Home cooks who bake now and then want a corded hand mixer with two beaters for batter, cream, egg white and light dough. They hold it in one hand by a closed handle over the bowl, change speed with the thumb of that hand, and take the beaters off to wash them. Between jobs it must stand on the worktop by itself with the beaters fitted. Flour, splashes and wet hands are normal. Many of the kitchens have sockets without an earth.

The mixer sells at the low end of the market. The maker moulds plastics and assembles small appliances by hand. Its moulds open straight, with side slides, and can't turn a core out of a part.

| Need | Target or limit |
|---|---|
| Yearly volume | 200,000 |
| Factory cost, packed | at most €11 |
| Mass with beaters | at most 900 g |
| Body, without beaters, cord and cord guard | at most 200 long, 165 high, 85 mm wide |
| Reach of the beaters below the body | at least 100 mm |
| Narrowest vessel it works in | 90 mm across |
| Beater speed | slowest at most 750 rpm, fastest at least 1,200 rpm; off and at least four speeds |
| Heaviest job | 0.4 N·m over both beaters; a jammed beater must not break the drive |
| Duty | 5 minutes on, 10 minutes off |
| Releasing the beaters | thumb push of at most 40 N, possible only when switched off |
| Supply | 220 to 240 V, 50 Hz, through a flat two-pin plug to EN 50075 |
| Safety | IEC 60335-1 and 60335-2-14 |

---

**What the bowl asks of the motor**

The heaviest job is 0.4 N·m at up to 1,200 rpm, about 50 W at the beaters. An induction motor on 50 Hz turns below 3,000 rpm, and at this power would use up the 900 g by itself. I take a universal motor of 230 V and 125 W that runs at 9,000 to 18,000 rpm and weighs 375 g. If 63% of its input reaches the shaft, its rated torque at 1,333 rpm of the beaters is 125 × 0.63 / 140 = 0.56 N·m before gear losses. For a jam I assume three times that, 1.7 N·m, all on one beater.

Electronic speed control would hold speed better under load, but the €11 decides against it. Five taps on the field coil and a mechanical switch give five speeds.

**Getting two beaters out of one shaft**

An upright motor is the obvious first layout. With its fan it is 80 mm long, and gears and spindles take some 40 mm more. Add 30 mm for the hand and 25 mm for the handle, and it stands 175 mm high, over the limit. So the motor lies under the hand opening, its axis 30 mm above the underside, and a worm turns the drive downwards.

The worm is cut in the motor's shaft and lies between two wheels. It meshes with both, so they turn opposite ways at one speed. Driving one wheel and coupling the spindles by spur gears would need two more gears. With two starts and 27 teeth the ratio is 13.5:1, which gives 667 to 1,333 rpm in one stage.

The heads are 43.5 mm across. Side by side, with 1 mm between them, they need centres of 44.5 mm. The wheels would then span 85 mm before any housing wall, the whole width allowed. I let the heads overlap instead, on centres of 34.6 mm, and time them 45 degrees apart so that their blades pass through each other. Together they sweep 78 mm. A spindle with 0.2 mm of play in an 18 mm sleeve lets a beater's tip sway about 1.5 mm; I estimate nearly 8 mm between the blades, so there is room for both to sway.

**Keeping mains away from the whisked egg**

With no earth to rely on, the mixer is double insulated. The beaters sit in acetal spindles moulded in one with the worm wheels, with at least 1.8 mm of plastic round the sockets, except where slots let in the steel springs that retain the beaters. Those springs pass 4 mm from the worm. Metal wheels would carry more, but would join the beaters to the motor.

In a jam the teeth see 1.7 N·m / 14.4 mm = 118 N, for which I estimate 40 MPa. The beater's two ears press on their slots with 1,700 / (2 × 3.2) = 266 N each, over 8.3 mm²: 32 MPa. Acetal yields at about 65 MPa cold and 45 MPa warm. That doesn't show that the drive survives: the jam torque is assumed, the armature's momentum is left out, and a worm bears on a small part of a helical tooth, not on its whole face. Before release the stresses must be worked out again from the motor's measured stall torque, the armature's momentum and that small contact. If a warm tooth fails, the drive needs a slip clutch, which is neither in the model nor costed.

The teeth are helical, and our moulds can't turn them out. We mould the blank, ream its bore and hob the teeth. That costs more than a wheel moulded complete, and is the price of the tools we have.

A zinc die casting carries both sleeves and the motor's face, so one part sets the gear centres. Both bores are reamed in one jig. Ribs on it hold grease under the worm. Frame and motor hang by four lugs in nitrile rubber caps, squeezed 0.3 mm a side by the housing, so no hot metal touches the shells.

**Housing and air**

Two shells of flame-retardant ABS, with a nominal wall of 2 mm, meet on the mid-plane. Handle, motor bay and seats can all be formed along one straight pull. A tongue and rebate align the seam, and five tapping screws enter from one side. The far shell's seats are deep, so that parts stand upright in it during assembly; the near shell's seats have ramps, because it closes blind.

Thin walls and a roof shut the gears off from the wiring. Below them a separate socket plate forms a tray, whose tall collars surround the spindles and hold back the grease that drips into it. Grease that creeps down a spindle can still pass the 0.4 mm gap and reach the food, so each collar needs a seal, which isn't drawn yet. A 46 mm nylon fan at the rear of the shaft draws air in at the nose, over that roof and through the motor, and blows it out at the heel. A baffle with a 34 mm eye keeps the two sides apart.

**One thumb, two controls**

The speed lever swings across the top of the handle through 75 degrees, with a ball that drops into six notches 15 degrees apart. Its wiper runs behind a plate of glass-filled PBT, away from the thumb's slot; the soldered ends of the contacts come through on the slot's side, below a gutter that leads drips past them. One domed finger stays on a brass feed arc; the other rides over five brass studs. The stud heads are 3.3 mm apart and the dome is only 2.1 mm wide at their height, so it can't bridge two taps.

A spring-returned button drives a stem and two prongs down 7 mm on the beater tips. One prong arrives 1.5 mm after the other, so the retaining springs let go in turn and their peak forces don't add. A rib on the switch's carrier stands under a tooth of the ejector at every speed. It stops the tooth after about half a millimetre, while the first prong is still short of its beater, and clears it only at off.

**Beaters**

Each shaft is 5 mm stainless rod, with ears pinched out to drive it and a rolled groove for the spring. Two loops of 4.5 by 0.8 mm stainless strip cross at the tip, where the shaft's tail is riveted over them, and are welded to it above. The inner loop is one thickness smaller, so it nests in the outer.

**Bought parts and assembly**

We buy the motor with its worm and thermal cut-off, the cord with moulded plug, screws, washers, circlips and the detent ball. A small board, bought complete, carries a fuse, a capacitor against brush noise and its discharge resistor.

The sleeve, cord, clamp and board go into the far shell. On the bench the fan and gear frame go on the motor, then the wheels with their springs, timed to each other, then washers, circlips, rubber caps and socket plate. This drive is laid in, followed by the switch and the ejector with its spring. The near shell closes the case, the screws go in, and the beaters click home.

**Check against the brief**

- Volume: not shown. Moulding, die casting and cold forming all suit 200,000 a year, but 400,000 wheels have to be hobbed and as many sleeves reamed; the machine hours for that, and the hours of hand assembly, have to be worked out.
- Cost: not costed. The tapped field, single gear stage and two-shell case serve it; hobbed wheels, reamed sleeves and a switch of many parts work against it.
- Mass: met, 780 g.
- Body: met, 174 by 147 by 76 mm over feet, button and lever.
- Reach: met, 112 mm below the socket plate.
- Vessel: met, 78 mm swept.
- Speeds: five steps and off are met. The motor's rating gives 667 to 1,333 rpm, but nothing regulates them under load, so the limits of 750 and 1,200 rpm are open. The slowest and fastest taps have to be measured from idling to 0.4 N·m, and the field's turns changed if they stray.
- Heaviest job and jam: to be tested, the jam with a warm gearbox and after the new stress sums.
- Duty: to be tested. The air takes a long way round the gear chamber, so winding temperature must be measured on the first samples.
- Release: the lock at every speed is met by the geometry. The push is to be tested; I estimate 20 N with oiled shafts and 32 N with dry ones. A lasting 125 N on one prong would make the ejector yield.
- Standing on its heel: to be tested. A foot low on the heel and the flared tail carry it, and the cord leaves sideways.
- Supply: met, with a 230 V motor and an EN 50075 plug.
- Safety: missed. Nothing is sealed, and wet thumbs work the lever and the button close to live contacts, with a gap of about half a millimetre round each. Before release both openings need a seal, as do the collars round the spindles; the model has none. It has to be worked out how one seal follows the button through 7 mm and the other the lever through 75 degrees. With dry shafts the button's seal may add only 40 - 32 = 8 N to the push, and the lever must still drop into its notches. At off the contact gap is just under 3 mm, so the plug is the real means of disconnection. The standards' tests are all still to be done.

design.py (build123d, millimetres) builds the pieces and their assembly, and ends with product, the parts list, where each made piece names the folder of its shop programs. Its other words: bodies: what moves as one, the first standing still; joins: how the copies of a body hold; joints: a tree, each at 0 in the pose drawn; after: joints that move first; holds_by: the pair that keeps a setting, or hand, or load; lifted: off the floor for this move; stops: copies that meet at the end of a range; couples: gears, screws, belts and cables; followers: pushed along until they touch; springs: their two ends; cables: drawn only; order: each copy with the way it comes from, and how far; show: about six seconds of the product at work; stands: false if it is held, hung or bolted down; comes_out: pulls right out; pushed: stays until it is moved on; bends: pressed aside as the other moves; yearly: how many are made in a year; spec: the ratings, loads, sizes and flows of such a product; lead: screwed in along its way. Part 1 of 2:

FILE: design.py
"""Corded five-speed hand mixer with two strip beaters.

It is double insulated and has no earth: the beaters sit in plastic spindles, in a gear chamber that is walled off from the wiring.
The mixer's own frame: origin on the underside between the beaters, x toward the heel, z toward the handle.
"""
from functools import cache
from math import acos, asin, atan, cos, degrees, pi, radians, sin, sqrt, tan

from build123d import *


TILT = 43

# Housing. Each section runs from the outer seam over the flank to the hand opening, as (x, z):
# seam, edge of the flank, its rounding, edge of the scoop, its rounding, seam in the opening.
SECTIONS = [
    ((58, 0), (58, 1), 4, (58, 71), 7, (58, 77.5)),  # underside and motor hump
    ((32, 0), (32, 1), 4, (32, 74), 7, (38, 81)),
    ((12, 0), (12, 1), 4, (21, 66), 8, (29, 81)),
    ((-10, 0), (-9, 1), 4, (13, 54), 7, (25.5, 81.5)),
    ((-22, 0), (-21, 1), 4.5, (7, 46), 5, (23.5, 82)),
    ((-30.5, 0), (-29, 1), 5.5, (1, 44), 4, (21.5, 83)),  # nose
    ((-31.5, 9), (-29, 10), 5, (1, 51), 3, (20.5, 84.5)),
    ((-32, 32), (-29, 32), 4, (1.5, 65), 3, (19.5, 87.5)),
    ((-32, 71), (-30, 71), 4, (3, 83), 3, (19, 93)),
    ((-32, 103), (-31, 103), 4, (5, 100), 3, (19, 99)),
    ((-32, 118), (-30.5, 117), 4, (7, 107), 3, (20, 103.5)),
    ((-22, 130), (-21, 127), 4, (11, 112), 3, (23, 107)),
    ((-5, 133), (-4, 129), 5, (17, 114), 3, (27.5, 109)),  # handle
    ((24, 134), (24, 129), 5, (30, 115), 3, (35, 109)),
    ((52, 132.5), (52, 128), 5, (52, 113), 3, (52, 108)),
    ((76, 130.5), (75, 126), 5, (74, 110), 3, (72, 104.5)),
    ((98, 124.5), (97, 120.5), 5, (94, 106), 3, (88, 100)),
    ((117, 117.5), (116, 115), 5, (107, 101), 3, (97, 97.5)),
    ((127, 117.5), (126, 116), 5.5, (112, 95), 3, (101, 95.5)),  # flared tail
    ((135.5, 118.5), (134.5, 117), 6, (114.5, 90), 3, (103, 93)),
    ((136, 108), (135, 107), 5.5, (116, 84), 3, (103.5, 90)),
    ((136, 81), (135, 81), 4, (116.5, 74), 3, (103, 84)),  # heel
    ((136.5, 34), (135.5, 34), 4.5, (116, 61), 3, (101.5, 77)),
    ((137, 9), (136, 10), 5.5, (116, 51), 3, (100, 73)),
    ((137, 0), (136, 1), 6, (115, 44), 4, (98, 71)),
    ((129, 0), (128, 1), 4.5, (109, 46), 5, (95, 70)),
    ((112, 0), (112, 1), 4, (100, 54), 8, (91, 69.5)),
    ((86, 0), (86, 1), 4, (85, 63), 8, (81, 71)),
]
HALF_WIDTH, WIDEST_Z, FLANK_R = 38, 19, 245
FLARE, FLARE_X, TAIL_X, TAIL_Z = 2, 105, 135, 116
WALL, DRAFT, PLAY = 2, 1.5, 0.2
PAD_X, PAD_L, PAD_DEPTH, PAD_Y, PAD_R, REAR_FOOT_X, REAR_FOOT_L = 3.5, 24, 5.5, 28.5, 2.5, 100, 7  # socket plate and rear foot
HEEL_FOOT_Z, HEEL_FOOT_H, HEEL_FOOT_W, HEEL_FOOT_Y = 15.5, 7, 4, 32.5
VENT_Z, VENT_PITCH, VENTS, VENT_L, VENT_H = 27.5, 5, 4, 14, 1.3
VENT_ROWS = [(-30, 9), (137.5, 12)]  # nose and heel: x, and where the slots end, from the seam
TICK_X, TICK_D, TICK_DEPTH = 2.5, 1.2, 0.2  # dots of the speed scale
SOCKET_D, SOCKET_WALL, BRIM_Z, BRIM_W, BRIM_T = 12.8, 1.3, 3.5, 2, 1.5  # the socket plate's collars and brim
LIP, PAST_SEAM = 1.5, 3  # tongue and rebate in the seam
RIB, RIB_DRAFT, PARTITION, SEAT_GRIP, RAMP_W, RAMP_H, RAMP_ANGLE = 1.2, 0.6, 0.9, 3, 2.6, 3, 35
CHAMBER_X, CHAMBER_Z = (-18, 24.3), 53.5  # walls and roof round the gears
CASE_SCREWS = [(CHAMBER_X[0], 11, 21), (-19, 95, 9), (60, 119, 3), (123, 100, 9), (126, 11, 21)]  # x, z, boss top from the seam; far side
BOSS_D, PILOT_D, CLEAR_D, WELL_D, WELL_FLOOR = 5.8, 2.3, 3.2, 6.6, 2.5

# Beaters
SHAFT_D, BEATER_Z, TIMING = 5, -117, 45  # the heads overlap, and are timed to pass through each other
STRIP_W, STRIP_T, EYE_D, TAIL_D, TAIL_HOLE = 4.5, 0.8, 8.4, 2.6, 2.8
SHOULDER_Z = BEATER_Z + 2 * STRIP_T
LOOP_FOOT, LOOP_ANGLE, LOOP_LEG, LOOP_RADII, LOOP_END = 9, 75, 36.5, (2, 14), 1.8
EARS, EAR_SPAN, EAR_T = [(0, 7), (-14.5, 4)], 7.6, 1.4  # z and length
GROOVE_Z, GROOVE_D, GROOVE_W, GROOVE_FLANK, TIP_Z, TIP_L, TIP_D = 36.8, 4.2, 0.45, 0.8, 42, 3, 3

# Greased worm drive, 13.5:1. The worm is part of the motor's shaft, and the backlash comes off its thread
MODULE, TEETH, STARTS, HELIX, PRESSURE, BACKLASH, FACE = 1, 27, 2, 20, 20, 0.4, 8
RATIO = TEETH / STARTS
WHEEL_R = MODULE * TEETH / cos(radians(HELIX)) / 2
WORM_R = MODULE * STARTS / sin(radians(HELIX)) / 2
WORM_TIP, WORM_ROOT, WORM_X = WORM_R + MODULE, WORM_R - 1.25 * MODULE, (-7, 12)
LEAD = 2 * pi * WORM_R * tan(radians(HELIX))
FLANK_SLOPE = tan(radians(PRESSURE)) / cos(radians(HELIX))
WORM_GAP = LEAD / STARTS / 2 - 2.5 * MODULE * FLANK_SLOPE + BACKLASH
AXIS_Z, BEATER_Y = 30, WHEEL_R + WORM_R
SOCKETS = [(0, -BEATER_Y), (0, BEATER_Y)]
SLEEVE_BORE, SLEEVE_D, SLEEVE_Z, WHEEL_BORE, EAR_PLAY = 12, 16.4, (7.5, 25.5), 5.1, 0.3
MOUTH_Z, HUB_Z, HUB_D, THRUST_D, RIM_R, DISC_T = -5, 39.5, 8.8, 15, 11.3, 2.5
CIRCLIP_D, CIRCLIP_OUT, CIRCLIP_T, CIRCLIP_GROOVE, SHIM_T = 9, 18.5, 1.1, 1.2, 0.5  # DIN 6799 and DIN 988
CIRCLIP_Z = SLEEVE_Z[0] - PLAY - SHIM_T - CIRCLIP_T
CLIP_Z, CLIP_WIRE, CLIP_BOW, CLIP_END, CLIP_HOOK = 36.9, 1, 9.8, 3.4, (35, 1.5, 2)  # hook: angle, radius, straight
CLIP_R, CLIP_SLOT, KEEL_W = (GROOVE_D + CLIP_WIRE) / 2, 1.5, 3.4
WEB_Z, WEB_T, FRAME_RIB, FRAME_RIB_H, FLANGE_H, FLANGE_T, ZINC_DRAFT = 18, 2.5, 2.2, 7, 23, 2.8, 1

# Motor and fan. The drive hangs by four lugs in rubber caps, which the shells squeeze
VOLTS, WATTS = 230, 125
MOTOR_X, MOTOR_L, MOTOR_W, MOTOR_HOLES, SPIGOT_D, LOCK_T = 23, 63, 50, 43, 16, 0.4
MOTOR_SHAFT, ARMATURE_D, BRUSH_X, COIL = 8, 30, 50, (34, 34, 14)
STACK_X, STACK_Z = (19, 35), (-21, 19)
TAPS, TAP_PITCH, TAG_Z, TAG_X = 5, 6, 26, (5, 49)
LUG_X, LUG_W, LUG_Y, MOUNT_T, MOUNT_GRIP, SQUEEZE = (2, 75), 12, 33, 2, 4, 0.3
LUGS = [(LUG_X[0], WEB_Z + WEB_T / 2), (LUG_X[1], AXIS_Z)]  # on the gear frame and on the motor's rear bracket
FAN_AT, FAN_D, FAN_H, FAN_T, FAN_SHAFT, FAN_FLAT, FAN_SEAT = 69, 46, 11, 1.5, 5, 2, 5
BLADES, BLADE_L, BLADE_T = 9, 12, 1.3
FAN_CLIP_AT, FAN_CLIP_D, FAN_CLIP_OUT, FAN_CLIP_T = FAN_AT + FAN_H + PLAY, 3.2, 7, 0.6  # DIN 6799
BAFFLE_X, BAFFLE_EYE = 89.3, 34
LEAD_D, TRAP_Y, TRAP_Z = 1.4, 8, 58

# Ejector
BUTTON_X, BUTTON_D, BUTTON_Z, STROKE = -14.5, 18, 139, 7
COLLAR_X, COLLAR_Z, COLLAR_W, STEM_X, STEM_T, STEM_LEAN = -26.5, 115, 24, -4, 3, 2
COLLAR_TOP = COLLAR_Z + STEM_T
FOOT_Z, FOOT_T, FOOT_L, FOOT_W, PRONG_D, PRONG_GAPS = 49, 3, 7.5, 42, 3.2, (1, 2.5)  # one beater is freed after the other
TOOTH_Z, TOOTH_L, TOOTH_W = 110.6, 4, 3  # it passes the wiper carrier's lock rib only at off
SPRING_Z, SPRING_D, SPRING_WIRE = 105.5, 13, 0.9
SPRING_L = BUTTON_Z - WALL - SPRING_Z
SHELF_T, SHELF_Y, GUSSET_X, GUSSET_Y, GUSSET_H = 1.5, 6.6, 4, 5.8, 6.5

# Speed switch. Its frame lies on the plate's back: x down
PLATE_X, PIVOT_Z = 6.8, 119
SETTINGS, SET_AT = (37.5, 22.5, 7.5, -7.5, -22.5, -37.5), 7.5  # off, then speeds 1 to 5
DRUM_R, DRUM_L, DRUM_ARC, TAB_R, TAB_T, SLOT_Z, LEVER_GAP = 14, 10, 107, 22, 4, 125, 0.2
PLATE_T, PLATE_R, PLATE_L, TENON_L, TENON_W, WAIST_W = 2.5, 11.5, 43, 12, 36, 22
PLATE_EDGE = [(-5.5, 10), (3.5, 15.5), (11, 17.3), (18, 18.3), (24, 18.3), (27.5, WAIST_W / 2)]  # follows the shells
GUTTER_R, GUTTER_ARC, GUTTER_H, STOP_ARC, COMB_X, COMB_L, COMB_PITCH = 14.5, 73, 5, 8, 36, 3, 2.8
POST_D, POST_H, POST_PILOT, BUSH_D, CARRIER_R, LOCK_H, LOCK_ARC = 7.5, 4.7, 2.4, 10.5, 11, 3, (-24, 47)
DETENT_R, DETENT_BOSS, BALL_D, DETENT_D, DETENT_WIRE, DETENT_L = 9.5, 4.8, 2.5, 2.3, 0.4, 7.5
NOTCH_L, NOTCH_DEPTH, NOTCH_SLOPE = 3, 1.2, 40
BALL_Z = BALL_D / 2 / cos(radians(NOTCH_SLOPE)) - NOTCH_DEPTH
DETENT_FLOOR = BALL_Z + BALL_D / 2 + DETENT_L
STUD_R, STUD_HEAD, STUD_HEAD_H, STUD_FLAT, STUD_PROUD, STUD_D, STUD_L = 25, 3.2, 1, 1.8, 0.3, 2, 5.6
STUD_NECK, STUD_NECK_Z = 1.6, (-4.8, -3.9)  # the lead is hooked round the neck, then soldered
FEED_R, FEED_W, FEED_T, FEED_ARC, FEED_TAGS = 17.5, 2.6, 0.5, 45, (-30, 30)
FEED_TAG, FEED_BEND, FEED_EYE, FEED_EYE_Z = 3.4, (90, 0.5, 6), 1.2, 5.3
FEED_X = FEED_R + FEED_W / 2 + FEED_BEND[1] + FEED_T / 2
WIPER_T, WIPER_L, WIPER_W, WIPER_R, PEG_D, PEGS = 0.4, 4.4, 15.4, 2, 1.8, [(5.3, -5.5), (5.3, 5.5)]
FINGER_ROOT, FINGER_W, FINGER_Y, DOME_R, DOME_H, DOME_PAD = 8, 2.4, 2.4, 2, 0.6, 4.4
STUD_TURN, FEED_TURN = degrees(asin(FINGER_Y / STUD_R)), -degrees(asin(FINGER_Y / FEED_R))
DOMES = [(sqrt(STUD_R**2 - FINGER_Y**2), FINGER_Y), (sqrt(FEED_R**2 - FINGER_Y**2), -FINGER_Y)]
FINGER_SLOPE = degrees(asin((FEED_T - STUD_PROUD) / (DOMES[0][0] - DOMES[1][0])))
BUSH_H = STUD_PROUD + DOME_H + WIPER_T + (DOMES[0][0] - FINGER_ROOT) * sin(radians(FINGER_SLOPE))
CARRIER_Z = -PLATE_T - BUSH_H

# Suppression board and cord
BOARD_X, BOARD_Z, BOARD_L, BOARD_W, BOARD_T, BOARD_PLAY, BOARD_GRIP, BOARD_LIP = 129, 76, 40, 28, 1.6, 0.3, 16, 1.5
BOARD_PADS = {"live in": (-2.5, -9), "neutral in": (6, -9), "live out": (-13.5, 1), "neutral out": (13.5, -9)}
BOARD_PARTS = [(-6, 1, 8.5, 4, 8), (5.5, 6, 13, 6, 12), (5.5, 0, 6.5, 2.5, 2.5)]  # fuse, capacitor, discharge resistor: centre and size
CORD_D, CORD_X, CORD_Z, CORD_HOLE, GUARD_L, GUARD_FLANGE, GUARD_FOOT = 5, 119, 26, 9, 22, 13, -4.4
CLAMP_Y, CLAMP_Z, CLAMP_HOLES, CLAMP_W, CLAMP_T, CLAMP_GAP = 16, 46, 13, 8, 3, 3.7  # for round cord H03VV-F 2 x 0.5


def flank(x, z):
    """Half the housing's width: one arc from underside to handle, which flares at the tail."""
    flare = FLARE * (max(x - FLARE_X, 0) / (TAIL_X - FLARE_X) * z / TAIL_Z) ** 2
    return HALF_WIDTH - FLANK_R + sqrt(FLANK_R**2 - (z - WIDEST_Z) ** 2) + flare


def eased(line, cuts):
    """An open polygon with each corner cut back by its cut, a quarter of a side at most."""
    corners = zip(line, line[1:], line[2:], cuts)
    return [line[0], *(p + (q - p) * min(0.25, cut / (q - p).length) for a, p, b, cut in corners for q in (a, b)), line[-1]]


def around(ring):
    """Each item of a ring between its two neighbours."""
    return zip([ring[-1], *ring], ring, [*ring[1:], ring[0]])


@cache
def housing_net():
    """The sections of the near half, rounded, filled in round the opening, and raised to the flank."""
    rows = []
    for before, (seam, edge, rounding, scoop, blend, eye), after in around(SECTIONS):
        depth = flank(*scoop)
        seam, edge, scoop, eye = (Vector(x, y, z) for (x, z), y in zip((seam, edge, scoop, eye), (0, -depth, -depth, 0)))
        inward = [Vector(after[k][1] - before[k][1], 0, before[k][0] - after[k][0]).normalized() for k in (0, 5)]
        outer, inner = (Vector(0, -1, 0) + way * tan(radians(lean)) for way, lean in zip(inward, (DRAFT, -DRAFT)))
        line = [seam - outer * PAST_SEAM, seam + outer * depth * 0.45, edge, scoop, eye + inner * depth * 0.3, eye - inner * PAST_SEAM]
        cuts = [depth, rounding, blend, depth]
        line = eased(eased(line, cuts), [cut / 2 for cut in cuts for _ in range(2)])
        line[9:9] = [line[8] + (line[9] - line[8]) * k / 4 for k in (1, 2, 3)]  # across the flank
        rows.append([Vector(p.X, p.Y / depth, p.Z) for p in line])
    for _ in range(2):
        rows = [[p + (q - p) / 4 for p, q in zip(row, other)] for a, row, b in around(rows) for other in (a, b)]
    return [[Vector(p.X, p.Y * flank(p.X, p.Z), p.Z) for p in row] for row in rows]


@cache
def skin(inset):
    """The solid near half, lofted round the hand opening, so far inside the outer face. It runs on past the seam."""
    sections = []
    for before, row, after in around(housing_net()):
        sides = [(b - a).normalized() for a, b in zip(row, row[1:])]
        along = [a + b for a, b in zip([sides[0], *sides], [*sides, sides[-1]])]
        poles = [p + (b - a).cross(way).normalized() * inset for a, p, b, way in zip(before, row, after, along)]
        poles[0].Y = poles[-1].Y = PAST_SEAM
        spans = len(poles) - 3
        sections.append(Wire(Edge.make_bspline(poles, [0] * 3 + list(range(spans + 1)) + [spans] * 3, 3)))
    face = Shell.make_loft([*sections, sections[0]]).face()
    eye, seam = face.edges().filter_by(lambda e: e.is_closed).sort_by(SortBy.LENGTH)
    return Solid(Shell([face, Face(Wire(seam), [Wire(eye)])]))


def rib(x0, x1, z0, z1, tip, draft=RIB_DRAFT, end=HALF_WIDTH + 1):
    """A drafted block from its tip, so far from the seam, out through the near flank."""
    with BuildPart() as block:
        with BuildSketch(Plane.XZ.offset(tip)):
            Polygon((x0, z0), (x1, z0), (x1, z1), (x0, z1), align=None)
        extrude(amount=end - tip, taper=-draft)
    return block.part


def drafted(length):
    """How far a rib's face leans over that length."""
    return length * tan(radians(RIB_DRAFT))


def post(x, z, d, tip, draft=RIB_DRAFT, end=HALF_WIDTH + 1):
    """A drafted round from its tip, so far from the seam, out through the near flank."""
    with BuildPart() as cone:
        with BuildSketch(Plane((x, 0, z), (0, 0, 1), (-1, 0, 0))):
            Polygon((0, -tip), (0, -end), (d / 2 + (end - tip) * tan(radians(draft)), -end), (d / 2, -tip), align=None)
        revolve(axis=Axis((x, 0, z), (0, 1, 0)))
    return cone.part


def boss(x, z, tip):
    return post(x, z, BOSS_D, tip) - post(x, z, PILOT_D, tip, -RIB_DRAFT)


def seat(x, z, width, height, edge, grip, play, ramps):
    """A pocket of ribs round the edge of a plate, with a cross rib for its floor, and four ramps if it closes blind."""
    mouth, half = edge - grip, RIB / 2
    u, v = ((size + play) / 2 + drafted(grip) for size in (width, height))

    def block(dx, dz, *more):
        return rib(x - dx, x + dx, z - dz, z + dz, *more)

    with BuildPart() as pocket:
        add(block(u + RIB, v + RIB, mouth))
        if ramps:
            add([block(u + RAMP_W, half, mouth - RAMP_H), block(half, v + RAMP_W, mouth - RAMP_H)])
            add(block(u, v, mouth, RAMP_ANGLE, mouth - RAMP_H), mode=Mode.SUBTRACT)
        add(block(u, v, mouth, -RIB_DRAFT), mode=Mode.SUBTRACT)
        add(block(*((half, v + half) if u > v else (u + half, half)), edge + play / 2))
    return pocket.part


@cache
def body(inset):
    """The skin with the feet; inset by a wall, it is the room inside."""
    with BuildPart() as solid:
        with BuildSketch(Plane.XZ.offset(-PAST_SEAM)), Locations((REAR_FOOT_X, 0)):
            RectangleRounded(REAR_FOOT_L - 2 * inset, 2 * (PAD_DEPTH - inset), 2 - inset / 2)
        extrude(amount=PAST_SEAM + PAD_Y - inset, taper=RIB_DRAFT)
        fillet(solid.edges().group_by(Axis.Y)[0], 1.5 - inset / 2)
        if not inset:
            with BuildSketch(Plane.XZ.offset(-PAST_SEAM)), Locations((TAIL_X, HEEL_FOOT_Z)):
                RectangleRounded(2 * HEEL_FOOT_H, HEEL_FOOT_W, 1.5)
            extrude(amount=PAST_SEAM + HEEL_FOOT_Y, taper=RIB_DRAFT)
            fillet(solid.edges().group_by(Axis.Y)[0], 0.8)
        add(skin(inset))
    return solid.part


def lip(far):
    """What the far shell's rebate takes away, or the near shell's tongue is cut from."""
    outline = skin(WALL / 2 + (0 if far else PLAY / 2)).faces().filter_by(GeomType.PLANE)[0]
    return Solid.extrude(Pos(0, -PAST_SEAM, 0) * outline, (0, -LIP - PLAY if far else LIP, 0))


def partitions(far):
    """Walls whose halves meet at the seam."""
    (x0, x1), half = CHAMBER_X, PARTITION / 2
    front, back = stem_x(CHAMBER_Z + STROKE) - STEM_T - PLAY, stem_x(CHAMBER_Z) + PLAY
    slot = [(0, -FOOT_W / 2 - PLAY), (PLAY, -1), (RAMP_W, PAST_SEAM)]
    with BuildPart() as walls:
        add(rib(x0 - half, x1 + half, 0, CHAMBER_Z + half, -WALL))  # gear chamber: grease stays in; leads, flour and cooling air stay out
        add(rib(x0 + half, x1 - half, -1, CHAMBER_Z - half, -WALL, -RIB_DRAFT), mode=Mode.SUBTRACT)
        with BuildSketch(Plane.XY.offset(CHAMBER_Z)):  # a flared slot guides the ejector's stem
            Polygon(*[(back + x, y) for x, y in slot], *[(front - x, y) for x, y in reversed(slot)], align=None)
        with BuildSketch(Plane.YZ.offset(x1)), Locations((0, AXIS_Z)):  # the gear frame's flange covers the motor's opening
            Trapezoid(SPIGOT_D + 6, MOTOR_W + 1, 85, rotation=90)
        extrude(amount=RIB, both=True, mode=Mode.SUBTRACT)
        if not far:  # the far shell's first screw well stands in the front wall
            x, z, top = CASE_SCREWS[0]
            add([post(x, z, WELL_D + 4.4, -PAST_SEAM, -1, top), post(x, z, BOSS_D - 1, 0)], mode=Mode.SUBTRACT)
        add(rib(BAFFLE_X, BAFFLE_X + PARTITION, 0, BUTTON_Z, -WALL))  # across body and handle; the fan draws through its eye
        with Locations(Plane.YZ * Pos(0, AXIS_Z, BAFFLE_X)):
            Cylinder(BAFFLE_EYE / 2, 8, mode=Mode.SUBTRACT)
    return walls.part


def ledges(front, tip, end=HALF_WIDTH + 1):
    """The shelf under the ejector's spring, and the stop over its collar."""
    shelf, stop = SPRING_Z - drafted(SPRING_D), COLLAR_TOP + drafted(COLLAR_W / 2 - tip)
    return [rib(front, STEM_X - STEM_T - 0.7, shelf - SHELF_T, shelf, tip, end=end),
            rib(front, BUTTON_X - BUTTON_D / 2 - 0.7, stop, stop + RIB, tip, end=end)]


def overhangs():
    """The far shell's wells and ledges reach across the seam, so that the sprung ejector stays put in the open case."""
    return [*(post(x, z, WELL_D + 3, -top, end=PAST_SEAM) for x, z, top in CASE_SCREWS), *ledges(COLLAR_X, -SHELF_Y, PAST_SEAM)]

def fittings(far):
    """Ribs, seats and bosses inside a shell. The far seats are deep and hold their parts upright; the near ones have ramps."""
    plate_grip, board_grip, gusset_tip = ((TENON_W - WAIST_W - 1) / 2, BOARD_GRIP, GUSSET_Y) if far else (SEAT_GRIP, SEAT_GRIP, SHELF_Y + PLAY)
    lower_stop, window = COLLAR_Z - STROKE - drafted(COLLAR_W / 2 - gusset_tip), BOARD_W / 2 - BOARD_LIP
    with BuildPart() as inside:
        add(partitions(far))
        for x, z in LUGS:
            add(seat(x, z, LUG_W + 2 * MOUNT_T, WEB_T + 2 * MOUNT_T, LUG_Y + MOUNT_T, MOUNT_GRIP + MOUNT_T, -2 * SQUEEZE, not far))
        add(seat(PLATE_X - PLATE_T / 2, PIVOT_Z - PLATE_L + TENON_L / 2, PLATE_T, TENON_L, TENON_W / 2, plate_grip, PLAY, not far))
        add(seat(BOARD_X - BOARD_T / 2, BOARD_Z, BOARD_T, BOARD_W, BOARD_L / 2, board_grip, BOARD_PLAY, not far))
        add(rib(PAD_X - PAD_L / 2 - BRIM_W, PAD_X + PAD_L / 2 + BRIM_W, 0, BRIM_Z - drafted(PAD_Y + BRIM_W + WALL), -WALL))  # kerb under the socket plate's brim
        add(rib(PAD_X - PAD_L / 2, PAD_X + PAD_L / 2, BRIM_Z + BRIM_T + PLAY, BRIM_Z + BRIM_T + PLAY + RIB, PAD_Y - 1))  # keeper over it
        add(ledges(BUTTON_X - BUTTON_D, -SHELF_Y if far else gusset_tip))
        for x in (BUTTON_X - GUSSET_X, BUTTON_X + GUSSET_X):  # gussets fence the spring's foot in, and stop the stroke
            add(rib(x - RIB / 2, x + RIB / 2, lower_stop - GUSSET_H, lower_stop, gusset_tip))
        for x, z, top in CASE_SCREWS:
            add(post(x, z, WELL_D + 3, -top) if far else boss(x, z, top))
        if far:  # a window for the board's parts, bosses and saddle of the cord clamp, and a slot in the baffle that traps two leads
            add(rib(BOARD_X - 4, BOARD_X + 3, BOARD_Z - window, BOARD_Z + window, 0, -RIB_DRAFT, BOARD_L / 2 - SEAT_GRIP), mode=Mode.SUBTRACT)
            add([boss(CORD_X + side * CLAMP_HOLES / 2, CLAMP_Z, CLAMP_Y) for side in (-1, 1)])
            add(rib(CORD_X - 4.5, CORD_X + 4.5, CLAMP_Z - RIB / 2, CLAMP_Z + RIB / 2, CLAMP_Y + CLAMP_GAP))
            with BuildSketch(Plane.YZ.offset(BAFFLE_X)), Locations((0, TRAP_Z)):
                Trapezoid(2 * LEAD_D, 3 * TRAP_Y, 88, rotation=90)
            extrude(amount=2 * RIB, both=True, mode=Mode.SUBTRACT)
    return inside.part


@cache
def hollow(far):
    return body(WALL) - fittings(far)


@cache
def notches():
    """Openings in the seam for the speed lever, the button and the socket plate."""
    x0, x1 = PLATE_X + LEVER_GAP - 0.5, PLATE_X + LEVER_GAP + DRUM_L + 0.5
    with BuildPart() as cuts:
        with BuildSketch(Plane.YZ):
            with Locations((0, PIVOT_Z)):
                Circle(DRUM_R + 2 * PLAY)
            with Locations((0, SLOT_Z + TAB_R)):
                Rectangle(2 * TAB_R, 2 * TAB_R)
        extrude(amount=x1 + 1)
        add(rib(x0, x1, 0, BUTTON_Z, -PAST_SEAM - 1, -RIB_DRAFT), mode=Mode.INTERSECT)
        with Locations((BUTTON_X, 0, BUTTON_Z)):
            Cylinder(BUTTON_D / 2 + 2 * PLAY, 2 * (BUTTON_Z - PIVOT_Z))
        with BuildSketch(Plane((PAD_X, 0, -1))) as opening:
            Trapezoid(PAD_L + drafted(4 * PAD_Y), 2 * PAD_Y + PLAY, 90 + RIB_DRAFT)
            fillet(opening.vertices(), PAD_R)
        extrude(amount=BRIM_Z + 2)
    return cuts.part


def windows(far):
    """Vent slots round nose and heel, the dots of the speed scale, and the far shell's cord hole."""
    with BuildPart() as cuts:
        for x, end in VENT_ROWS:
            with BuildSketch(Plane.XZ.offset(end)), Locations((x, VENT_Z)), GridLocations(0, VENT_PITCH, 1, VENTS):
                SlotOverall(VENT_L, VENT_H)
            extrude(amount=HALF_WIDTH + 1 - end, taper=-DRAFT)
        for angle in SETTINGS[:len(SETTINGS) // 2]:
            pointer = Axis((TICK_X, 0, PIVOT_Z), (0, *polar(1, 90 + angle)))
            spot, normal = max(skin(0).find_intersection_points(pointer), key=lambda hit: hit[0].Z)
            with Locations(Plane(spot, z_dir=normal)):
                Cone(TICK_D / 2 - TICK_DEPTH, TICK_D / 2 + TICK_DEPTH, 2 * TICK_DEPTH)
        if far:  # the cord leaves sideways, so that the mixer stands on its heel
            add(post(CORD_X, CORD_Z, CORD_HOLE, HALF_WIDTH - 2 * WALL, 0))
    return cuts.solids()


def wells():
    """The far shell's stepped screw holes."""
    return [post(x, z, WELL_D, WELL_FLOOR - top) + post(x, z, CLEAR_D, -top, 0) for x, z, top in CASE_SCREWS]


def shell(far):
    with BuildPart() as half:
        add(body(0))
        split(bisect_by=Plane.XZ)
        add(lip(far), mode=Mode.SUBTRACT if far else Mode.ADD)
        add(hollow(far), mode=Mode.SUBTRACT)
        add([notches(), *windows(far)], mode=Mode.SUBTRACT)
        if far:
            add(overhangs())
            add(wells(), mode=Mode.SUBTRACT)
    return half.part


def make_near_shell():
    return shell(far=False)


def make_far_shell():
    return shell(far=True).mirror(Plane.XZ)


def make_socket_plate():
    """A tray under the gears, trapped between the shells. The spindles fill its two tall collars."""
    r, top = SOCKET_D / 2, BRIM_Z + BRIM_T
    with BuildPart() as plate:
        with BuildSketch(Plane((PAD_X, 0, BRIM_Z))):
            RectangleRounded(PAD_L, 2 * PAD_Y, PAD_R)
        extrude(amount=-BRIM_Z - PAD_DEPTH, taper=1)
        fillet(plate.edges().group_by(Axis.Z)[0], 1.5)
        with BuildSketch(Plane((PAD_X, 0, BRIM_Z))):
            RectangleRounded(PAD_L + 2 * BRIM_W, 2 * (PAD_Y + BRIM_W), PAD_R)
        extrude(amount=BRIM_T)
        with BuildSketch(Plane((PAD_X, 0, top))):
            RectangleRounded(PAD_L - 2 * BRIM_T, 2 * (PAD_Y - BRIM_T), PAD_R - BRIM_T)
        extrude(amount=WALL - PAD_DEPTH - top, taper=1, mode=Mode.SUBTRACT)
        with Locations((0, 0, top)), Locations(SOCKETS):
            Cone(r + SOCKET_WALL + PLAY, r + SOCKET_WALL, top + PAD_DEPTH - WALL, align=(Align.CENTER, Align.CENTER, Align.MAX))
            Cone(r - PLAY / 2, r, top + PAD_DEPTH, align=(Align.CENTER, Align.CENTER, Align.MAX), mode=Mode.SUBTRACT)
    return plate.part


def stem_x(z):
    """The back of the ejector's leaning stem at that height."""
    return STEM_X + (COLLAR_Z - z) * tan(radians(STEM_LEAN))


def button_bore():
    return Solid.make_cone(BUTTON_D / 2 - WALL + PLAY, BUTTON_D / 2 - WALL - PLAY, BUTTON_Z - WALL - COLLAR_Z, Plane((BUTTON_X, 0, COLLAR_Z)))


def make_ejector():
    knee = FOOT_Z + FOOT_T
    with BuildPart() as ejector:
        with BuildSketch(Plane((BUTTON_X, 0, COLLAR_TOP))):
            Circle(BUTTON_D / 2)
        extrude(amount=BUTTON_Z - COLLAR_TOP, taper=RIB_DRAFT)
        fillet(ejector.edges().sort_by(Axis.Z)[-1], 0.8)
        with Locations((STEM_X, 0, COLLAR_Z)):
            Box(STEM_X - COLLAR_X, COLLAR_W, STEM_T, align=(Align.MAX, Align.CENTER, Align.MIN))
        add(button_bore(), mode=Mode.SUBTRACT)
        for z, width in ((COLLAR_Z, COLLAR_W), (knee + 2 * STROKE, FOOT_W - 0.4), (knee, FOOT_W)):
            with BuildSketch(Plane((stem_x(z) - STEM_T / 2, 0, z))):
                Rectangle(STEM_T, width)
        loft(ruled=True)
        with Locations((stem_x(knee) - STEM_T, 0, FOOT_Z)):
            Box(FOOT_L, FOOT_W, FOOT_T, align=(Align.MIN, Align.CENTER, Align.MIN))
        with BuildSketch(Plane((STEM_X - 0.5, 0, TOOTH_Z))):
            Rectangle(TOOTH_L + 0.5, TOOTH_W, align=(Align.MIN, Align.CENTER))
        extrude(amount=COLLAR_TOP - TOOTH_Z, taper=RIB_DRAFT)
        for socket, gap in zip(SOCKETS, PRONG_GAPS):  # the prongs follow the beaters into the wheels
            with Locations((*socket, FOOT_Z)):
                Cone(PRONG_D / 2, PRONG_D / 2 + 0.2, FOOT_Z - TIP_Z - gap, align=(Align.CENTER, Align.CENTER, Align.MAX))
    return ejector.part


def turned(*outline):
    """A solid of revolution about z, from its (r, z) corners."""
    with BuildPart() as solid:
        with BuildSketch(Plane.XZ):
            Polygon(*outline, align=None)
        revolve(axis=Axis.Z)
    return solid.part


def tube(outer, inner, length):
    return turned((inner / 2, 0), (outer / 2, 0), (outer / 2, length), (inner / 2, length))


def make_ejector_spring():
    return tube(SPRING_D, SPRING_D - 2 * SPRING_WIRE, SPRING_L)


def make_detent_spring():
    return tube(DETENT_D, DETENT_D - 2 * DETENT_WIRE, DETENT_L)


def polar(r, angle):
    return r * cos(radians(angle)), r * sin(radians(angle))


def sector(r0, r1, a0, a1):
    """Part of a ring, between two angles."""
    with BuildSketch() as part:
        Circle(r1)
        Circle(r0, mode=Mode.SUBTRACT)
        Polygon((0, 0), *(polar(2 * r1, a) for a in (a0, (a0 + a1) / 2, a1)), align=None, mode=Mode.INTERSECT)
    return part.sketch


def lever_bores():
    """The flatted socket for the wiper carrier's post, the screw's hole and the detent's pocket."""
    with BuildPart() as bores:
        extrude(flatted(POST_D), POST_H, taper=RIB_DRAFT)
        Cylinder(CLEAR_D / 2, 2 * (POST_H + WALL))
        with BuildSketch(), Locations((DETENT_R, 0)):
            Circle(BALL_D / 2 + PLAY / 2)
        extrude(amount=DETENT_FLOOR, taper=RIB_DRAFT)
    return bores.part


def make_speed_lever():
    """It carries nothing live: the contacts lie on the other side of the switch plate."""
    with BuildPart() as lever:
        with BuildSketch(Plane.XY.offset(LEVER_GAP)):
            Circle(DRUM_R)
            Polygon((0, 0), polar(2 * DRUM_R, DRUM_ARC - 180), (2 * DRUM_R, 0), polar(2 * DRUM_R, 180 - DRUM_ARC), align=None, mode=Mode.SUBTRACT)
            with Locations((-TAB_R / 2, 0)):
                RectangleRounded(TAB_R, TAB_T, 1.2)
        extrude(amount=DRUM_L, taper=RIB_DRAFT)
        with Locations((0, 0, LEVER_GAP + DRUM_L / 2)):
            Cone(DRUM_R - WALL - 0.2, DRUM_R - WALL, DRUM_L, mode=Mode.SUBTRACT)
        with Locations((0, 0, LEVER_GAP + WALL / 2)):  # web
            Cylinder(DRUM_R - WALL, WALL)
        for x, d, top in ((0, BUSH_D, POST_H + WALL), (DETENT_R, DETENT_BOSS, DETENT_FLOOR + RIB)):  # hub, and the detent's boss
            with BuildSketch(Plane((x, 0, LEVER_GAP))):
                Circle(d / 2)
            extrude(amount=top - LEVER_GAP, taper=RIB_DRAFT)
        add(lever_bores(), mode=Mode.SUBTRACT)
    return lever.part


def carrier_blank(peg_length):
    """A disc with the lock rib in front, and behind it the wiper's pegs and the post that the lever is screwed to."""
    with BuildPart() as carrier:
        with BuildSketch():
            Circle(CARRIER_R)
        extrude(amount=-WALL)
        extrude(sector(CARRIER_R - WALL, CARRIER_R, *LOCK_ARC), -WALL - LOCK_H)
        with BuildSketch():
            Circle(POST_D / 2)
        extrude(amount=-CARRIER_Z, taper=RIB_DRAFT)
        extrude(Pos(0, 0, -CARRIER_Z) * flatted(POST_D - PLAY / 2), POST_H, taper=RIB_DRAFT)
        with BuildSketch(Plane.XY.offset(POST_H - CARRIER_Z)):
            Circle(POST_PILOT / 2 + drafted(POST_H))
        extrude(amount=CARRIER_Z - POST_H, taper=RIB_DRAFT, mode=Mode.SUBTRACT)
        with Locations(PEGS):
            Cylinder((PEG_D - PLAY) / 2, peg_length, align=(Align.CENTER, Align.CENTER, Align.MIN))
    return carrier.part


def make_wiper_carrier():
    with BuildPart() as carrier:
        add(carrier_blank(WIPER_T))
        with Locations((0, 0, WIPER_T + 0.35)), Locations(PEGS):  # the pegs are heat-staked over the wiper
            Cone(1.6, 1.2, 0.7)
    return carrier.part


def bush_bore():
    return Solid.make_cone(POST_D / 2 + 0.08, POST_D / 2 + 0.08 - drafted(-CARRIER_Z), -CARRIER_Z, Plane.XY.offset(CARRIER_Z))


def make_switch_plate():
    """A wall across the handle, between the thumb's slot and the contacts."""
    stop, shoulder = 180 - DRUM_ARC - SETTINGS[0], PLATE_L - TENON_L
    spread = NOTCH_DEPTH / tan(radians(NOTCH_SLOPE))
    with BuildPart() as plate:
        with BuildSketch():
            Circle(PLATE_R)
            Polygon((0, 0), (PLATE_L, 0), (PLATE_L, TENON_W / 2), (shoulder, TENON_W / 2), (shoulder, WAIST_W / 2), *reversed(PLATE_EDGE), align=None)
            mirror(about=Plane.XZ)
        extrude(amount=PLATE_T, dir=(0, 0, -1))
        Cylinder(BUSH_D / 2, -CARRIER_Z, align=(Align.CENTER, Align.CENTER, Align.MAX))
        add(bush_bore(), mode=Mode.SUBTRACT)
        with BuildSketch():
            add(sector(GUTTER_R, GUTTER_R + RIB, -GUTTER_ARC, GUTTER_ARC))  # a gutter leads drips past the terminals
            add([sector(DRUM_R - WALL + 2 * PLAY, GUTTER_R, a, a + STOP_ARC) for a in (-stop, stop - STOP_ARC)])  # stops for the drum's rim
            with Locations((COMB_X, 0)), GridLocations(0, COMB_PITCH, 1, TAPS + 2):  # a comb pinches each lead below its joint
                RectangleRounded(COMB_L, COMB_PITCH - LEAD_D + PLAY, 0.5)
        extrude(amount=GUTTER_H, taper=RIB_DRAFT)
        for angle in SETTINGS:  # the detent's notches meet in crests
            with BuildSketch(Plane.YZ.rotated((0, 0, angle)).offset(DETENT_R)):
                Polygon((0, -NOTCH_DEPTH), (spread, 0), (-spread, 0), align=None)
            extrude(amount=NOTCH_L / 2, both=True, mode=Mode.SUBTRACT)
        with Locations(stud_places(0)):
            CounterBoreHole((STUD_D + PLAY) / 2, (STUD_HEAD + PLAY) / 2, STUD_HEAD_H - STUD_PROUD)
        with Locations([Rot(0, 0, FEED_TURN + angle) * Pos(FEED_X - 0.2, 0) for angle in FEED_TAGS]):
            Box(FEED_T + 0.6, FEED_TAG + PLAY, 2 * PLATE_T, mode=Mode.SUBTRACT)
    return plate.part


def strip(width, thickness, first, bends):
    """Bent strip that starts along x, lying on z = 0. Each bend is (angle up, inside radius, straight after it)."""
    with BuildPart() as bent:
        with BuildLine(Plane.XZ):
            last = Line((0, thickness / 2), (first, thickness / 2))
            for angle, radius, straight in bends:
                arc = JernArc(last @ 1, last % 1, radius + thickness / 2, angle)
                last = Line(arc @ 1, arc @ 1 + (arc % 1) * straight)
        with BuildSketch(Plane.YZ):
            Rectangle(width, thickness, align=(Align.CENTER, Align.MIN))
        sweep()
    return bent.part


def wiper_base():
    with BuildSketch() as base:
        with Locations((FINGER_ROOT - 0.5, 0)):
            RectangleRounded(WIPER_L, WIPER_W, 1, align=(Align.MAX, Align.CENTER))
        Circle(BUSH_D / 2 + 0.3, mode=Mode.SUBTRACT)
    return base.sketch


def dome_places():
    """The tips of the wiper's fingers, which rise from one bend."""
    bend = Pos(FINGER_ROOT, 0, WIPER_T + WIPER_R)
    return [bend * Rot(0, -FINGER_SLOPE, 0) * bend.inverse() * Pos(*tip) for tip in DOMES]


def dome(inset):
    """The outside of a contact dome; inset by the strip, its hollow."""
    with BuildPart() as cap:
        with Locations((0, 0, WIPER_T + DOME_H - DOME_R)):
            Sphere(DOME_R - inset)
        split(bisect_by=Plane.XY.offset(WIPER_T / 2 - inset))
    return cap.part


def make_wiper():
    """One dome stays on the feed; the other leaves each stud before it meets the next, and at off lies on bare plastic."""
    with BuildPart() as wiper:
        extrude(wiper_base(), WIPER_T)
        for x, y in DOMES:
            with Locations((FINGER_ROOT - 1, y)):
                add(strip(FINGER_W, WIPER_T, 1, [(FINGER_SLOPE, WIPER_R, x - FINGER_ROOT)]))
        with Locations(dome_places()):
            Cylinder(DOME_PAD / 2, WIPER_T, align=(Align.CENTER, Align.CENTER, Align.MIN))
            add(dome(0))
            add(dome(WIPER_T), mode=Mode.SUBTRACT)
        with Locations(PEGS):
            Hole(PEG_D / 2)
    return wiper.part


def feed_arc():
    return sector(FEED_R - FEED_W / 2, FEED_R + FEED_W / 2, -FEED_ARC, FEED_ARC)


def feed_blank():
    with BuildPart() as feed:
        extrude(feed_arc(), FEED_T)
        with Locations([Rot(0, 0, angle) * Pos(FEED_R, 0) for angle in FEED_TAGS]):
            add(strip(FEED_TAG, FEED_T, FEED_W / 2, [FEED_BEND]))
            with Locations(Plane.YZ * Pos(0, FEED_EYE_Z, FEED_X - FEED_R)):  # eye for the lead
                Cylinder(FEED_EYE / 2, 2 * FEED_T, mode=Mode.SUBTRACT)
    return feed.part


def make_feed_contact():
    with BuildPart() as feed:
        add(feed_blank())
        with Locations([Rot(0, 0, angle) * Pos(FEED_X, 0, FEED_T + PLATE_T + 0.3) for angle in FEED_TAGS]):  # both tags are staked behind the plate
            Box(FEED_T, FEED_TAG + 1.2, 0.6)
    return feed.part


def stud_places(proud):
    return [Pos(*polar(STUD_R, STUD_TURN + angle), -PLATE_T - proud) * Rot(180, 0, 0) for angle in SETTINGS[1:]]


def stud_profile(length):
    r, head = STUD_D / 2, STUD_HEAD / 2
    return [(0, -length), (r - 0.2, -length), (r, 0.3 - length), (r, -STUD_HEAD_H), (head, -STUD_HEAD_H), (head, -STUD_PROUD), (STUD_FLAT / 2, 0), (0, 0)]


def stud_blank(length):
    low, high = STUD_NECK_Z
    return turned(*stud_profile(length)) - Pos(0, 0, low) * tube(STUD_HEAD, STUD_NECK, high - low)


def make_contact_stud():
    with BuildPart() as stud:
        add(stud_blank(STUD_L))
        with Locations((0, 0, -STUD_PROUD - PLATE_T - 0.2)):  # collar staked behind the plate
            Cone(STUD_D / 2 + 0.2, STUD_D / 2 + 0.5, 0.4)
    return stud.part


def flange_holes():
    """The seat for the motor's spigot, and clearance for its two M3 screws."""
    with BuildPart() as holes:
        with BuildSketch(Plane.YZ.offset(MOTOR_X)), Locations((0, AXIS_Z)):
            Circle(SPIGOT_D / 2)
            with GridLocations(MOTOR_HOLES, 0, 2, 1):
                Circle(3.4 / 2)
        extrude(amount=-FLANGE_T)
    return holes.part


def make_gear_frame():
    front = LUG_X[0] - LUG_W / 2
    with BuildPart() as frame:
        with BuildSketch(Plane.XY.offset(WEB_Z)) as web:
            with Locations((front, 0)):
                Rectangle(MOTOR_X - front, MOTOR_W - 2, align=(Align.MIN, Align.CENTER))
                Rectangle(LUG_W, 2 * LUG_Y, align=(Align.MIN, Align.CENTER))
            fillet(web.vertices(), 1)
        extrude(amount=WEB_T)
        with BuildSketch(Plane((MOTOR_X, 0, WEB_Z))):  # motor flange
            RectangleRounded(2 * FLANGE_T, MOTOR_W + 3, 1)
        extrude(amount=FLANGE_H, taper=ZINC_DRAFT)
        with BuildSketch(Plane((MOTOR_X / 2, 0, WEB_Z))), Locations(SOCKETS):  # three ribs close a grease well under the worm
            Rectangle(MOTOR_X, FRAME_RIB)
        with BuildSketch(Plane((front + FRAME_RIB, 0, WEB_Z))):
            Rectangle(FRAME_RIB, 2 * BEATER_Y)
        extrude(amount=FRAME_RIB_H, taper=ZINC_DRAFT)
        split(bisect_by=Plane.YZ.offset(MOTOR_X), keep=Keep.BOTTOM)
        with Locations(SOCKETS):
            r, (z0, z1) = SLEEVE_D / 2, SLEEVE_Z
            add(turned((0, z0), (r - 0.2, z0), (r, WEB_Z), (r - 0.2, z1), (0, z1)))
        roots = frame.edges().filter_by_position(Axis.Z, WEB_Z + WEB_T - PLAY, WEB_Z + WEB_T + PLAY)
        fillet(roots.filter_by(lambda e: e.is_interior), 0.5)
        with Locations(SOCKETS):
            Hole(SLEEVE_BORE / 2)
        add(flange_holes(), mode=Mode.SUBTRACT)
    return frame.part

def make_motor_mount():
    with BuildPart() as cap:
        with BuildSketch():
            RectangleRounded(LUG_W + 2 * MOUNT_T, WEB_T + 2 * MOUNT_T, MOUNT_T)
        extrude(amount=MOUNT_GRIP + MOUNT_T)
        chamfer(cap.edges().group_by(Axis.Z)[-1], 1)
        Box(LUG_W, WEB_T, 2 * MOUNT_GRIP, mode=Mode.SUBTRACT)
    return cap.part


def clip_slots(length=HUB_D):
    """A slot in each side of the hub lets the retaining spring into the bore."""
    with BuildPart() as slots:
        with Locations((0, -HUB_D / 2, CLIP_Z)), GridLocations(2 * CLIP_SLOT + HUB_D / 2, 0, 2, 1):
            Box(HUB_D / 2, length, CLIP_WIRE + 2 * PLAY, align=(Align.CENTER, Align.MIN, Align.CENTER))
    return slots.part


def wheel_socket():
    """The cored socket for the beater, with reaming stock, a lead-in and the blind slots that drive its ears."""
    r, (z, length) = WHEEL_BORE / 2, EARS[0]
    with BuildPart() as socket:
        add(turned((0, MOUTH_Z), (r + 0.7, MOUTH_Z), (r - 0.2, MOUTH_Z + 0.9), (r - 0.6, HUB_Z), (0, HUB_Z)))
        with BuildSketch(Plane.XY.offset(z + length / 2)):
            RectangleRounded(EAR_T + EAR_PLAY, EAR_SPAN + EAR_PLAY, 0.4)
        extrude(amount=MOUTH_Z - z - length / 2, taper=-RIB_DRAFT)
    return socket.part


def wheel_blank():
    spindle, groove, tip, hub = (SLEEVE_BORE - PLAY) / 2, CIRCLIP_D / 2, WHEEL_R + MODULE, HUB_D / 2
    low, top, groove_top = AXIS_Z - FACE / 2, AXIS_Z + FACE / 2, CIRCLIP_Z + CIRCLIP_GROOVE
    disc = low + DISC_T
    with BuildPart() as blank:
        with BuildSketch(Plane.XZ) as section:
            Polygon((0, MOUTH_Z), (spindle, MOUTH_Z), (spindle, CIRCLIP_Z), (groove, CIRCLIP_Z), (groove, groove_top), (spindle, groove_top),
                    (spindle, SLEEVE_Z[1]), (THRUST_D / 2, SLEEVE_Z[1]), (THRUST_D / 2 + 0.5, low - PLAY), (tip, low), (tip, top),
                    (RIM_R, top), (RIM_R - 0.1, disc), (hub + 0.1, disc), (hub - 0.05, HUB_Z), (0, HUB_Z), align=None)
            fillet(section.vertices().filter_by_position(Axis.Y, disc, disc), 0.8)
        revolve(axis=Axis.Z)
        with BuildSketch(Plane.XY.offset(disc)):  # the retaining spring is pushed on along this keel, until its bow meets the nose
            SlotCenterPoint((0, -CLIP_BOW / 2), (0, KEEL_W / 2 - CLIP_BOW - GROOVE_D / 2), KEEL_W)
        extrude(amount=CLIP_Z + 1.5 - disc, taper=RIB_DRAFT)
        add([clip_slots(), wheel_socket()], mode=Mode.SUBTRACT)
    return blank.part


def make_worm_wheel():
    base, twist = WHEEL_R * cos(atan(FLANK_SLOPE)), degrees((FACE + 1) * tan(radians(HELIX)) / WHEEL_R)
    involute = lambda r: tan(acos(base / r)) - acos(base / r)
    half_gap = lambda r: degrees(pi / 2 / TEETH + involute(r) - involute(WHEEL_R))
    radii = (WHEEL_R - 1.25 * MODULE, base + 0.05, WHEEL_R, WHEEL_R + MODULE + 0.1)
    with BuildSketch() as gap:
        with BuildLine():
            left, right = ([polar(r, side * half_gap(max(r, radii[1]))) for r in radii] for side in (1, -1))
            Polyline(left[1], left[0], right[0], right[1])
            ThreePointArc(*left[1:])
            ThreePointArc(*right[1:])
            Line(left[3], right[3])
        make_face()
    cutter = Solid.extrude_linear_with_rotation(gap.face(), (0, 0, 0), (0, 0, FACE + 1), twist)
    with BuildPart() as wheel:  # helical teeth can't leave a mould that pulls straight, so they are hobbed
        add(wheel_blank())
        Hole(WHEEL_BORE / 2)
        with Locations((0, 0, AXIS_Z - (FACE + 1) / 2)), PolarLocations(0, TEETH, (TIMING - twist) / 2):  # each wheel gives half the timing
            add(cutter, mode=Mode.SUBTRACT)
    return wheel.part


def hairpin():
    """Half the retaining spring's centre line: bow, leg, and a hook that catches behind the hub."""
    angle, radius, straight = CLIP_HOOK
    with BuildLine():
        bow = CenterArc((0, -CLIP_BOW), CLIP_R, -90, 90)
        leg = Line(bow @ 1, (CLIP_R, CLIP_END))
        hook = JernArc(leg @ 1, leg % 1, radius, angle)
        return bow, leg, hook, PolarLine(hook @ 1, straight, 90 + angle)


def make_retaining_spring():
    with BuildPart() as clip:
        with BuildSketch(Plane.YZ), Locations((-CLIP_BOW - CLIP_R, 0)):
            Circle(CLIP_WIRE / 2)
        sweep(path=Wire(hairpin()))
        mirror(about=Plane.YZ)
    return clip.part


def beater_rod(tail):
    """The plain shaft from its shoulder at z = 0, with groove and point, and a tail of that length."""
    r, groove, tip = SHAFT_D / 2, GROOVE_Z - SHOULDER_Z, TIP_Z - SHOULDER_Z
    low, high = groove - GROOVE_W / 2, groove + GROOVE_W / 2
    return turned((0, -tail), (TAIL_D / 2, -tail), (TAIL_D / 2, 0), (r, 0), (r, low - GROOVE_FLANK), (GROOVE_D / 2, low),
                  (GROOVE_D / 2, high), (r, high + GROOVE_FLANK), (r, tip - TIP_L), (TIP_D / 2, tip), (0, tip))


def make_beater_shaft():
    with BuildPart() as shaft:
        add(beater_rod(2 * STRIP_T))
        with Locations((0, 0, -2 * STRIP_T - 0.4)):  # the tail is riveted over both loops
            Cone(1.6, 2.1, 0.8)
        for z, length in EARS:  # each pinch squeezes two ears out of the rod
            with Locations((0, 0, z - SHOULDER_Z)), GridLocations(0, SHAFT_D, 1, 2):
                Box(SHAFT_D, 2.2, length, mode=Mode.SUBTRACT)
            with BuildSketch(Plane.YZ), Locations((0, z - SHOULDER_Z)):
                RectangleRounded(EAR_SPAN, length, 1)
            extrude(amount=EAR_T / 2, both=True)
    return shaft.part


def loop_bends(inset):
    """Half a loop from the tip: out, up the taper, and round the shoulder to the shaft."""
    small, large = (r - inset for r in LOOP_RADII)
    top = LOOP_FOOT + LOOP_LEG * cos(radians(LOOP_ANGLE)) - (large - small) * sin(radians(LOOP_ANGLE)) - LOOP_END
    return [(LOOP_ANGLE, small, LOOP_LEG), (180 - LOOP_ANGLE, large, top)]


def beater_loop(inset):
    with BuildPart() as loop:
        with PolarLocations(0, 2):
            add(strip(STRIP_W, STRIP_T, LOOP_FOOT, loop_bends(inset)))
        with BuildSketch():  # eye for the rivet
            Circle(EYE_D / 2)
        extrude(amount=STRIP_T)
        with BuildSketch(Plane.XY.offset(LOOP_LEG)):  # both ends are notched to the shaft
            Circle(SHAFT_D / 2)
        extrude(amount=LOOP_LEG, mode=Mode.SUBTRACT)
        Hole(TAIL_HOLE / 2)
    return loop.part


def make_outer_loop():
    return beater_loop(0)


def make_inner_loop():
    return beater_loop(STRIP_T)


def flatted(d):
    """The section of a shaft with a driving flat."""
    with BuildSketch() as section:
        Circle(d / 2)
        split(bisect_by=Plane.YZ.offset(FAN_FLAT * d / FAN_SHAFT), keep=Keep.BOTTOM)
    return section.sketch


def make_fan():
    with BuildPart() as fan:
        with BuildSketch():
            Circle(FAN_D / 2)
        extrude(amount=FAN_T)
        with BuildSketch():
            Circle(FAN_SHAFT / 2 + WALL)
            with PolarLocations((FAN_D - BLADE_L - 1) / 2, BLADES):
                Rectangle(BLADE_L, BLADE_T)
        extrude(amount=FAN_H, taper=RIB_DRAFT)
        fillet(fan.edges().filter_by_position(Axis.Z, FAN_T - 0.1, FAN_T + 0.1).filter_by(lambda e: e.length < FAN_D), 0.4)
        extrude(flatted(FAN_SHAFT - 0.08), FAN_H, mode=Mode.SUBTRACT)
        with BuildSketch(Plane.XY.offset(FAN_H)):  # lead-in
            Circle(FAN_SHAFT / 2 + 0.2)
        extrude(amount=FAN_SEAT - FAN_H, taper=1.5, mode=Mode.SUBTRACT)
    return fan.part


def make_cord_clamp():
    with BuildPart() as clamp:
        with BuildSketch():
            SlotCenterToCenter(CLAMP_HOLES, CLAMP_W)
        extrude(amount=CLAMP_T, taper=2)
        with GridLocations(CLAMP_HOLES, 0, 2, 1):
            Hole(CLEAR_D / 2)
    return clamp.part


def guard_bore():
    return turned((0, GUARD_FOOT), (CORD_D / 2 + 0.3, GUARD_FOOT), (CORD_D / 2, GUARD_L), (0, GUARD_L))


def make_cord_sleeve():
    """Flange inside the wall, bead outside, and a tapered guard."""
    neck, flange, inside = CORD_HOLE / 2, GUARD_FLANGE / 2, GUARD_FOOT + WALL
    with BuildPart() as sleeve:
        add(turned((0, GUARD_FOOT), (flange, GUARD_FOOT), (flange, inside), (neck, inside), (neck, 0.1), (neck + 0.6, 0.1),
                   (CORD_D / 2 + 1.2, GUARD_L), (0, GUARD_L)))
        add(guard_bore(), mode=Mode.SUBTRACT)
    return sleeve.part


def make_suppression_board():
    """Bought with its parts soldered on."""
    with BuildPart() as board:
        with BuildSketch():
            Rectangle(BOARD_L, BOARD_W)
        extrude(amount=BOARD_T)
        for x, y, length, width, height in BOARD_PARTS:
            with Locations((x, y, BOARD_T)):
                Box(length, width, height, align=(Align.CENTER, Align.CENTER, Align.MIN))
    return board.part


def make_motor_stator():
    """Bought. Along x from its mounting face: brackets, lugs, lamination stack, field coil with its tags, brush holders."""
    (x0, x1), (z0, z1) = STACK_X, STACK_Z
    with BuildPart() as stator:
        with BuildSketch(), Locations((MOTOR_L / 2, 0)):
            Rectangle(MOTOR_L, MOTOR_W - 1)
            Rectangle(MOTOR_L - 8, MOTOR_W - 13, mode=Mode.SUBTRACT)
        extrude(amount=6, both=True)
        with BuildSketch(), Locations((LUG_X[1] - MOTOR_X, 0)), GridLocations(0, 2 * LUG_Y - LUG_W, 1, 2):
            RectangleRounded(LUG_W, LUG_W, 1)
        extrude(amount=WEB_T / 2, both=True)
        with Locations(Plane.YZ.offset(2), Plane.YZ.offset(MOTOR_L - 2)):
            Cylinder(SPIGOT_D / 2 - 0.05, 11)
        with Locations(((x0 + x1) / 2, 0, 0)):
            with Locations((0, 0, (z0 + z1) / 2)):
                Box(x1 - x0, MOTOR_W, z1 - z0)
            with Locations((0, 0, TAG_Z)):
                Box(x1 - x0, 22, 24)
                Box(*COIL)
        with Locations([(TAG_X[0] + 2, (k - TAPS // 2) * TAP_PITCH, TAG_Z) for k in range(TAPS)] + [(TAG_X[1] - 2, 0, TAG_Z)]):
            Box(6, 2.8, 0.5)
        with Locations((BRUSH_X, 0, 0)), GridLocations(0, 28, 1, 2):
            Box(8, 11, 8)
        with Locations(Plane.YZ.offset((x0 + x1) / 2)):
            Cylinder(ARMATURE_D / 2 + 0.5, x1 - x0, mode=Mode.SUBTRACT)
            Hole(MOTOR_SHAFT / 2 + 0.02)
        with Locations(Plane.YZ), GridLocations(MOTOR_HOLES, 0, 2, 1):
            Hole(1.5, 8)
    return stator.part


def worm():
    """The end of the motor's shaft, along z from the mesh. It is whirled and burnished, and passes through the front bearing."""
    over = WORM_TIP + 0.2
    spread = WORM_GAP / 2 + (over - WORM_ROOT) * FLANK_SLOPE
    with BuildPart() as groove:
        with BuildSketch(Plane.XZ):
            Polygon((WORM_ROOT, -WORM_GAP / 2), (over, -spread), (over, spread), (WORM_ROOT, WORM_GAP / 2), align=None)
        sweep(path=Edge.make_helix(LEAD, LEAD, WORM_R), is_frenet=True)
    with BuildPart() as end:
        add(turned((0, WORM_X[0]), (WORM_TIP, WORM_X[0]), (WORM_TIP, WORM_X[1]), (0, WORM_X[1])), rotation=(0, 0, 45))
        for start in range(STARTS):
            for turn in range(-2, 1):
                add(Pos(0, 0, (turn + 0.25) * LEAD) * Rot(0, 0, 360 * start / STARTS) * groove.part, mode=Mode.SUBTRACT)
    return end.part
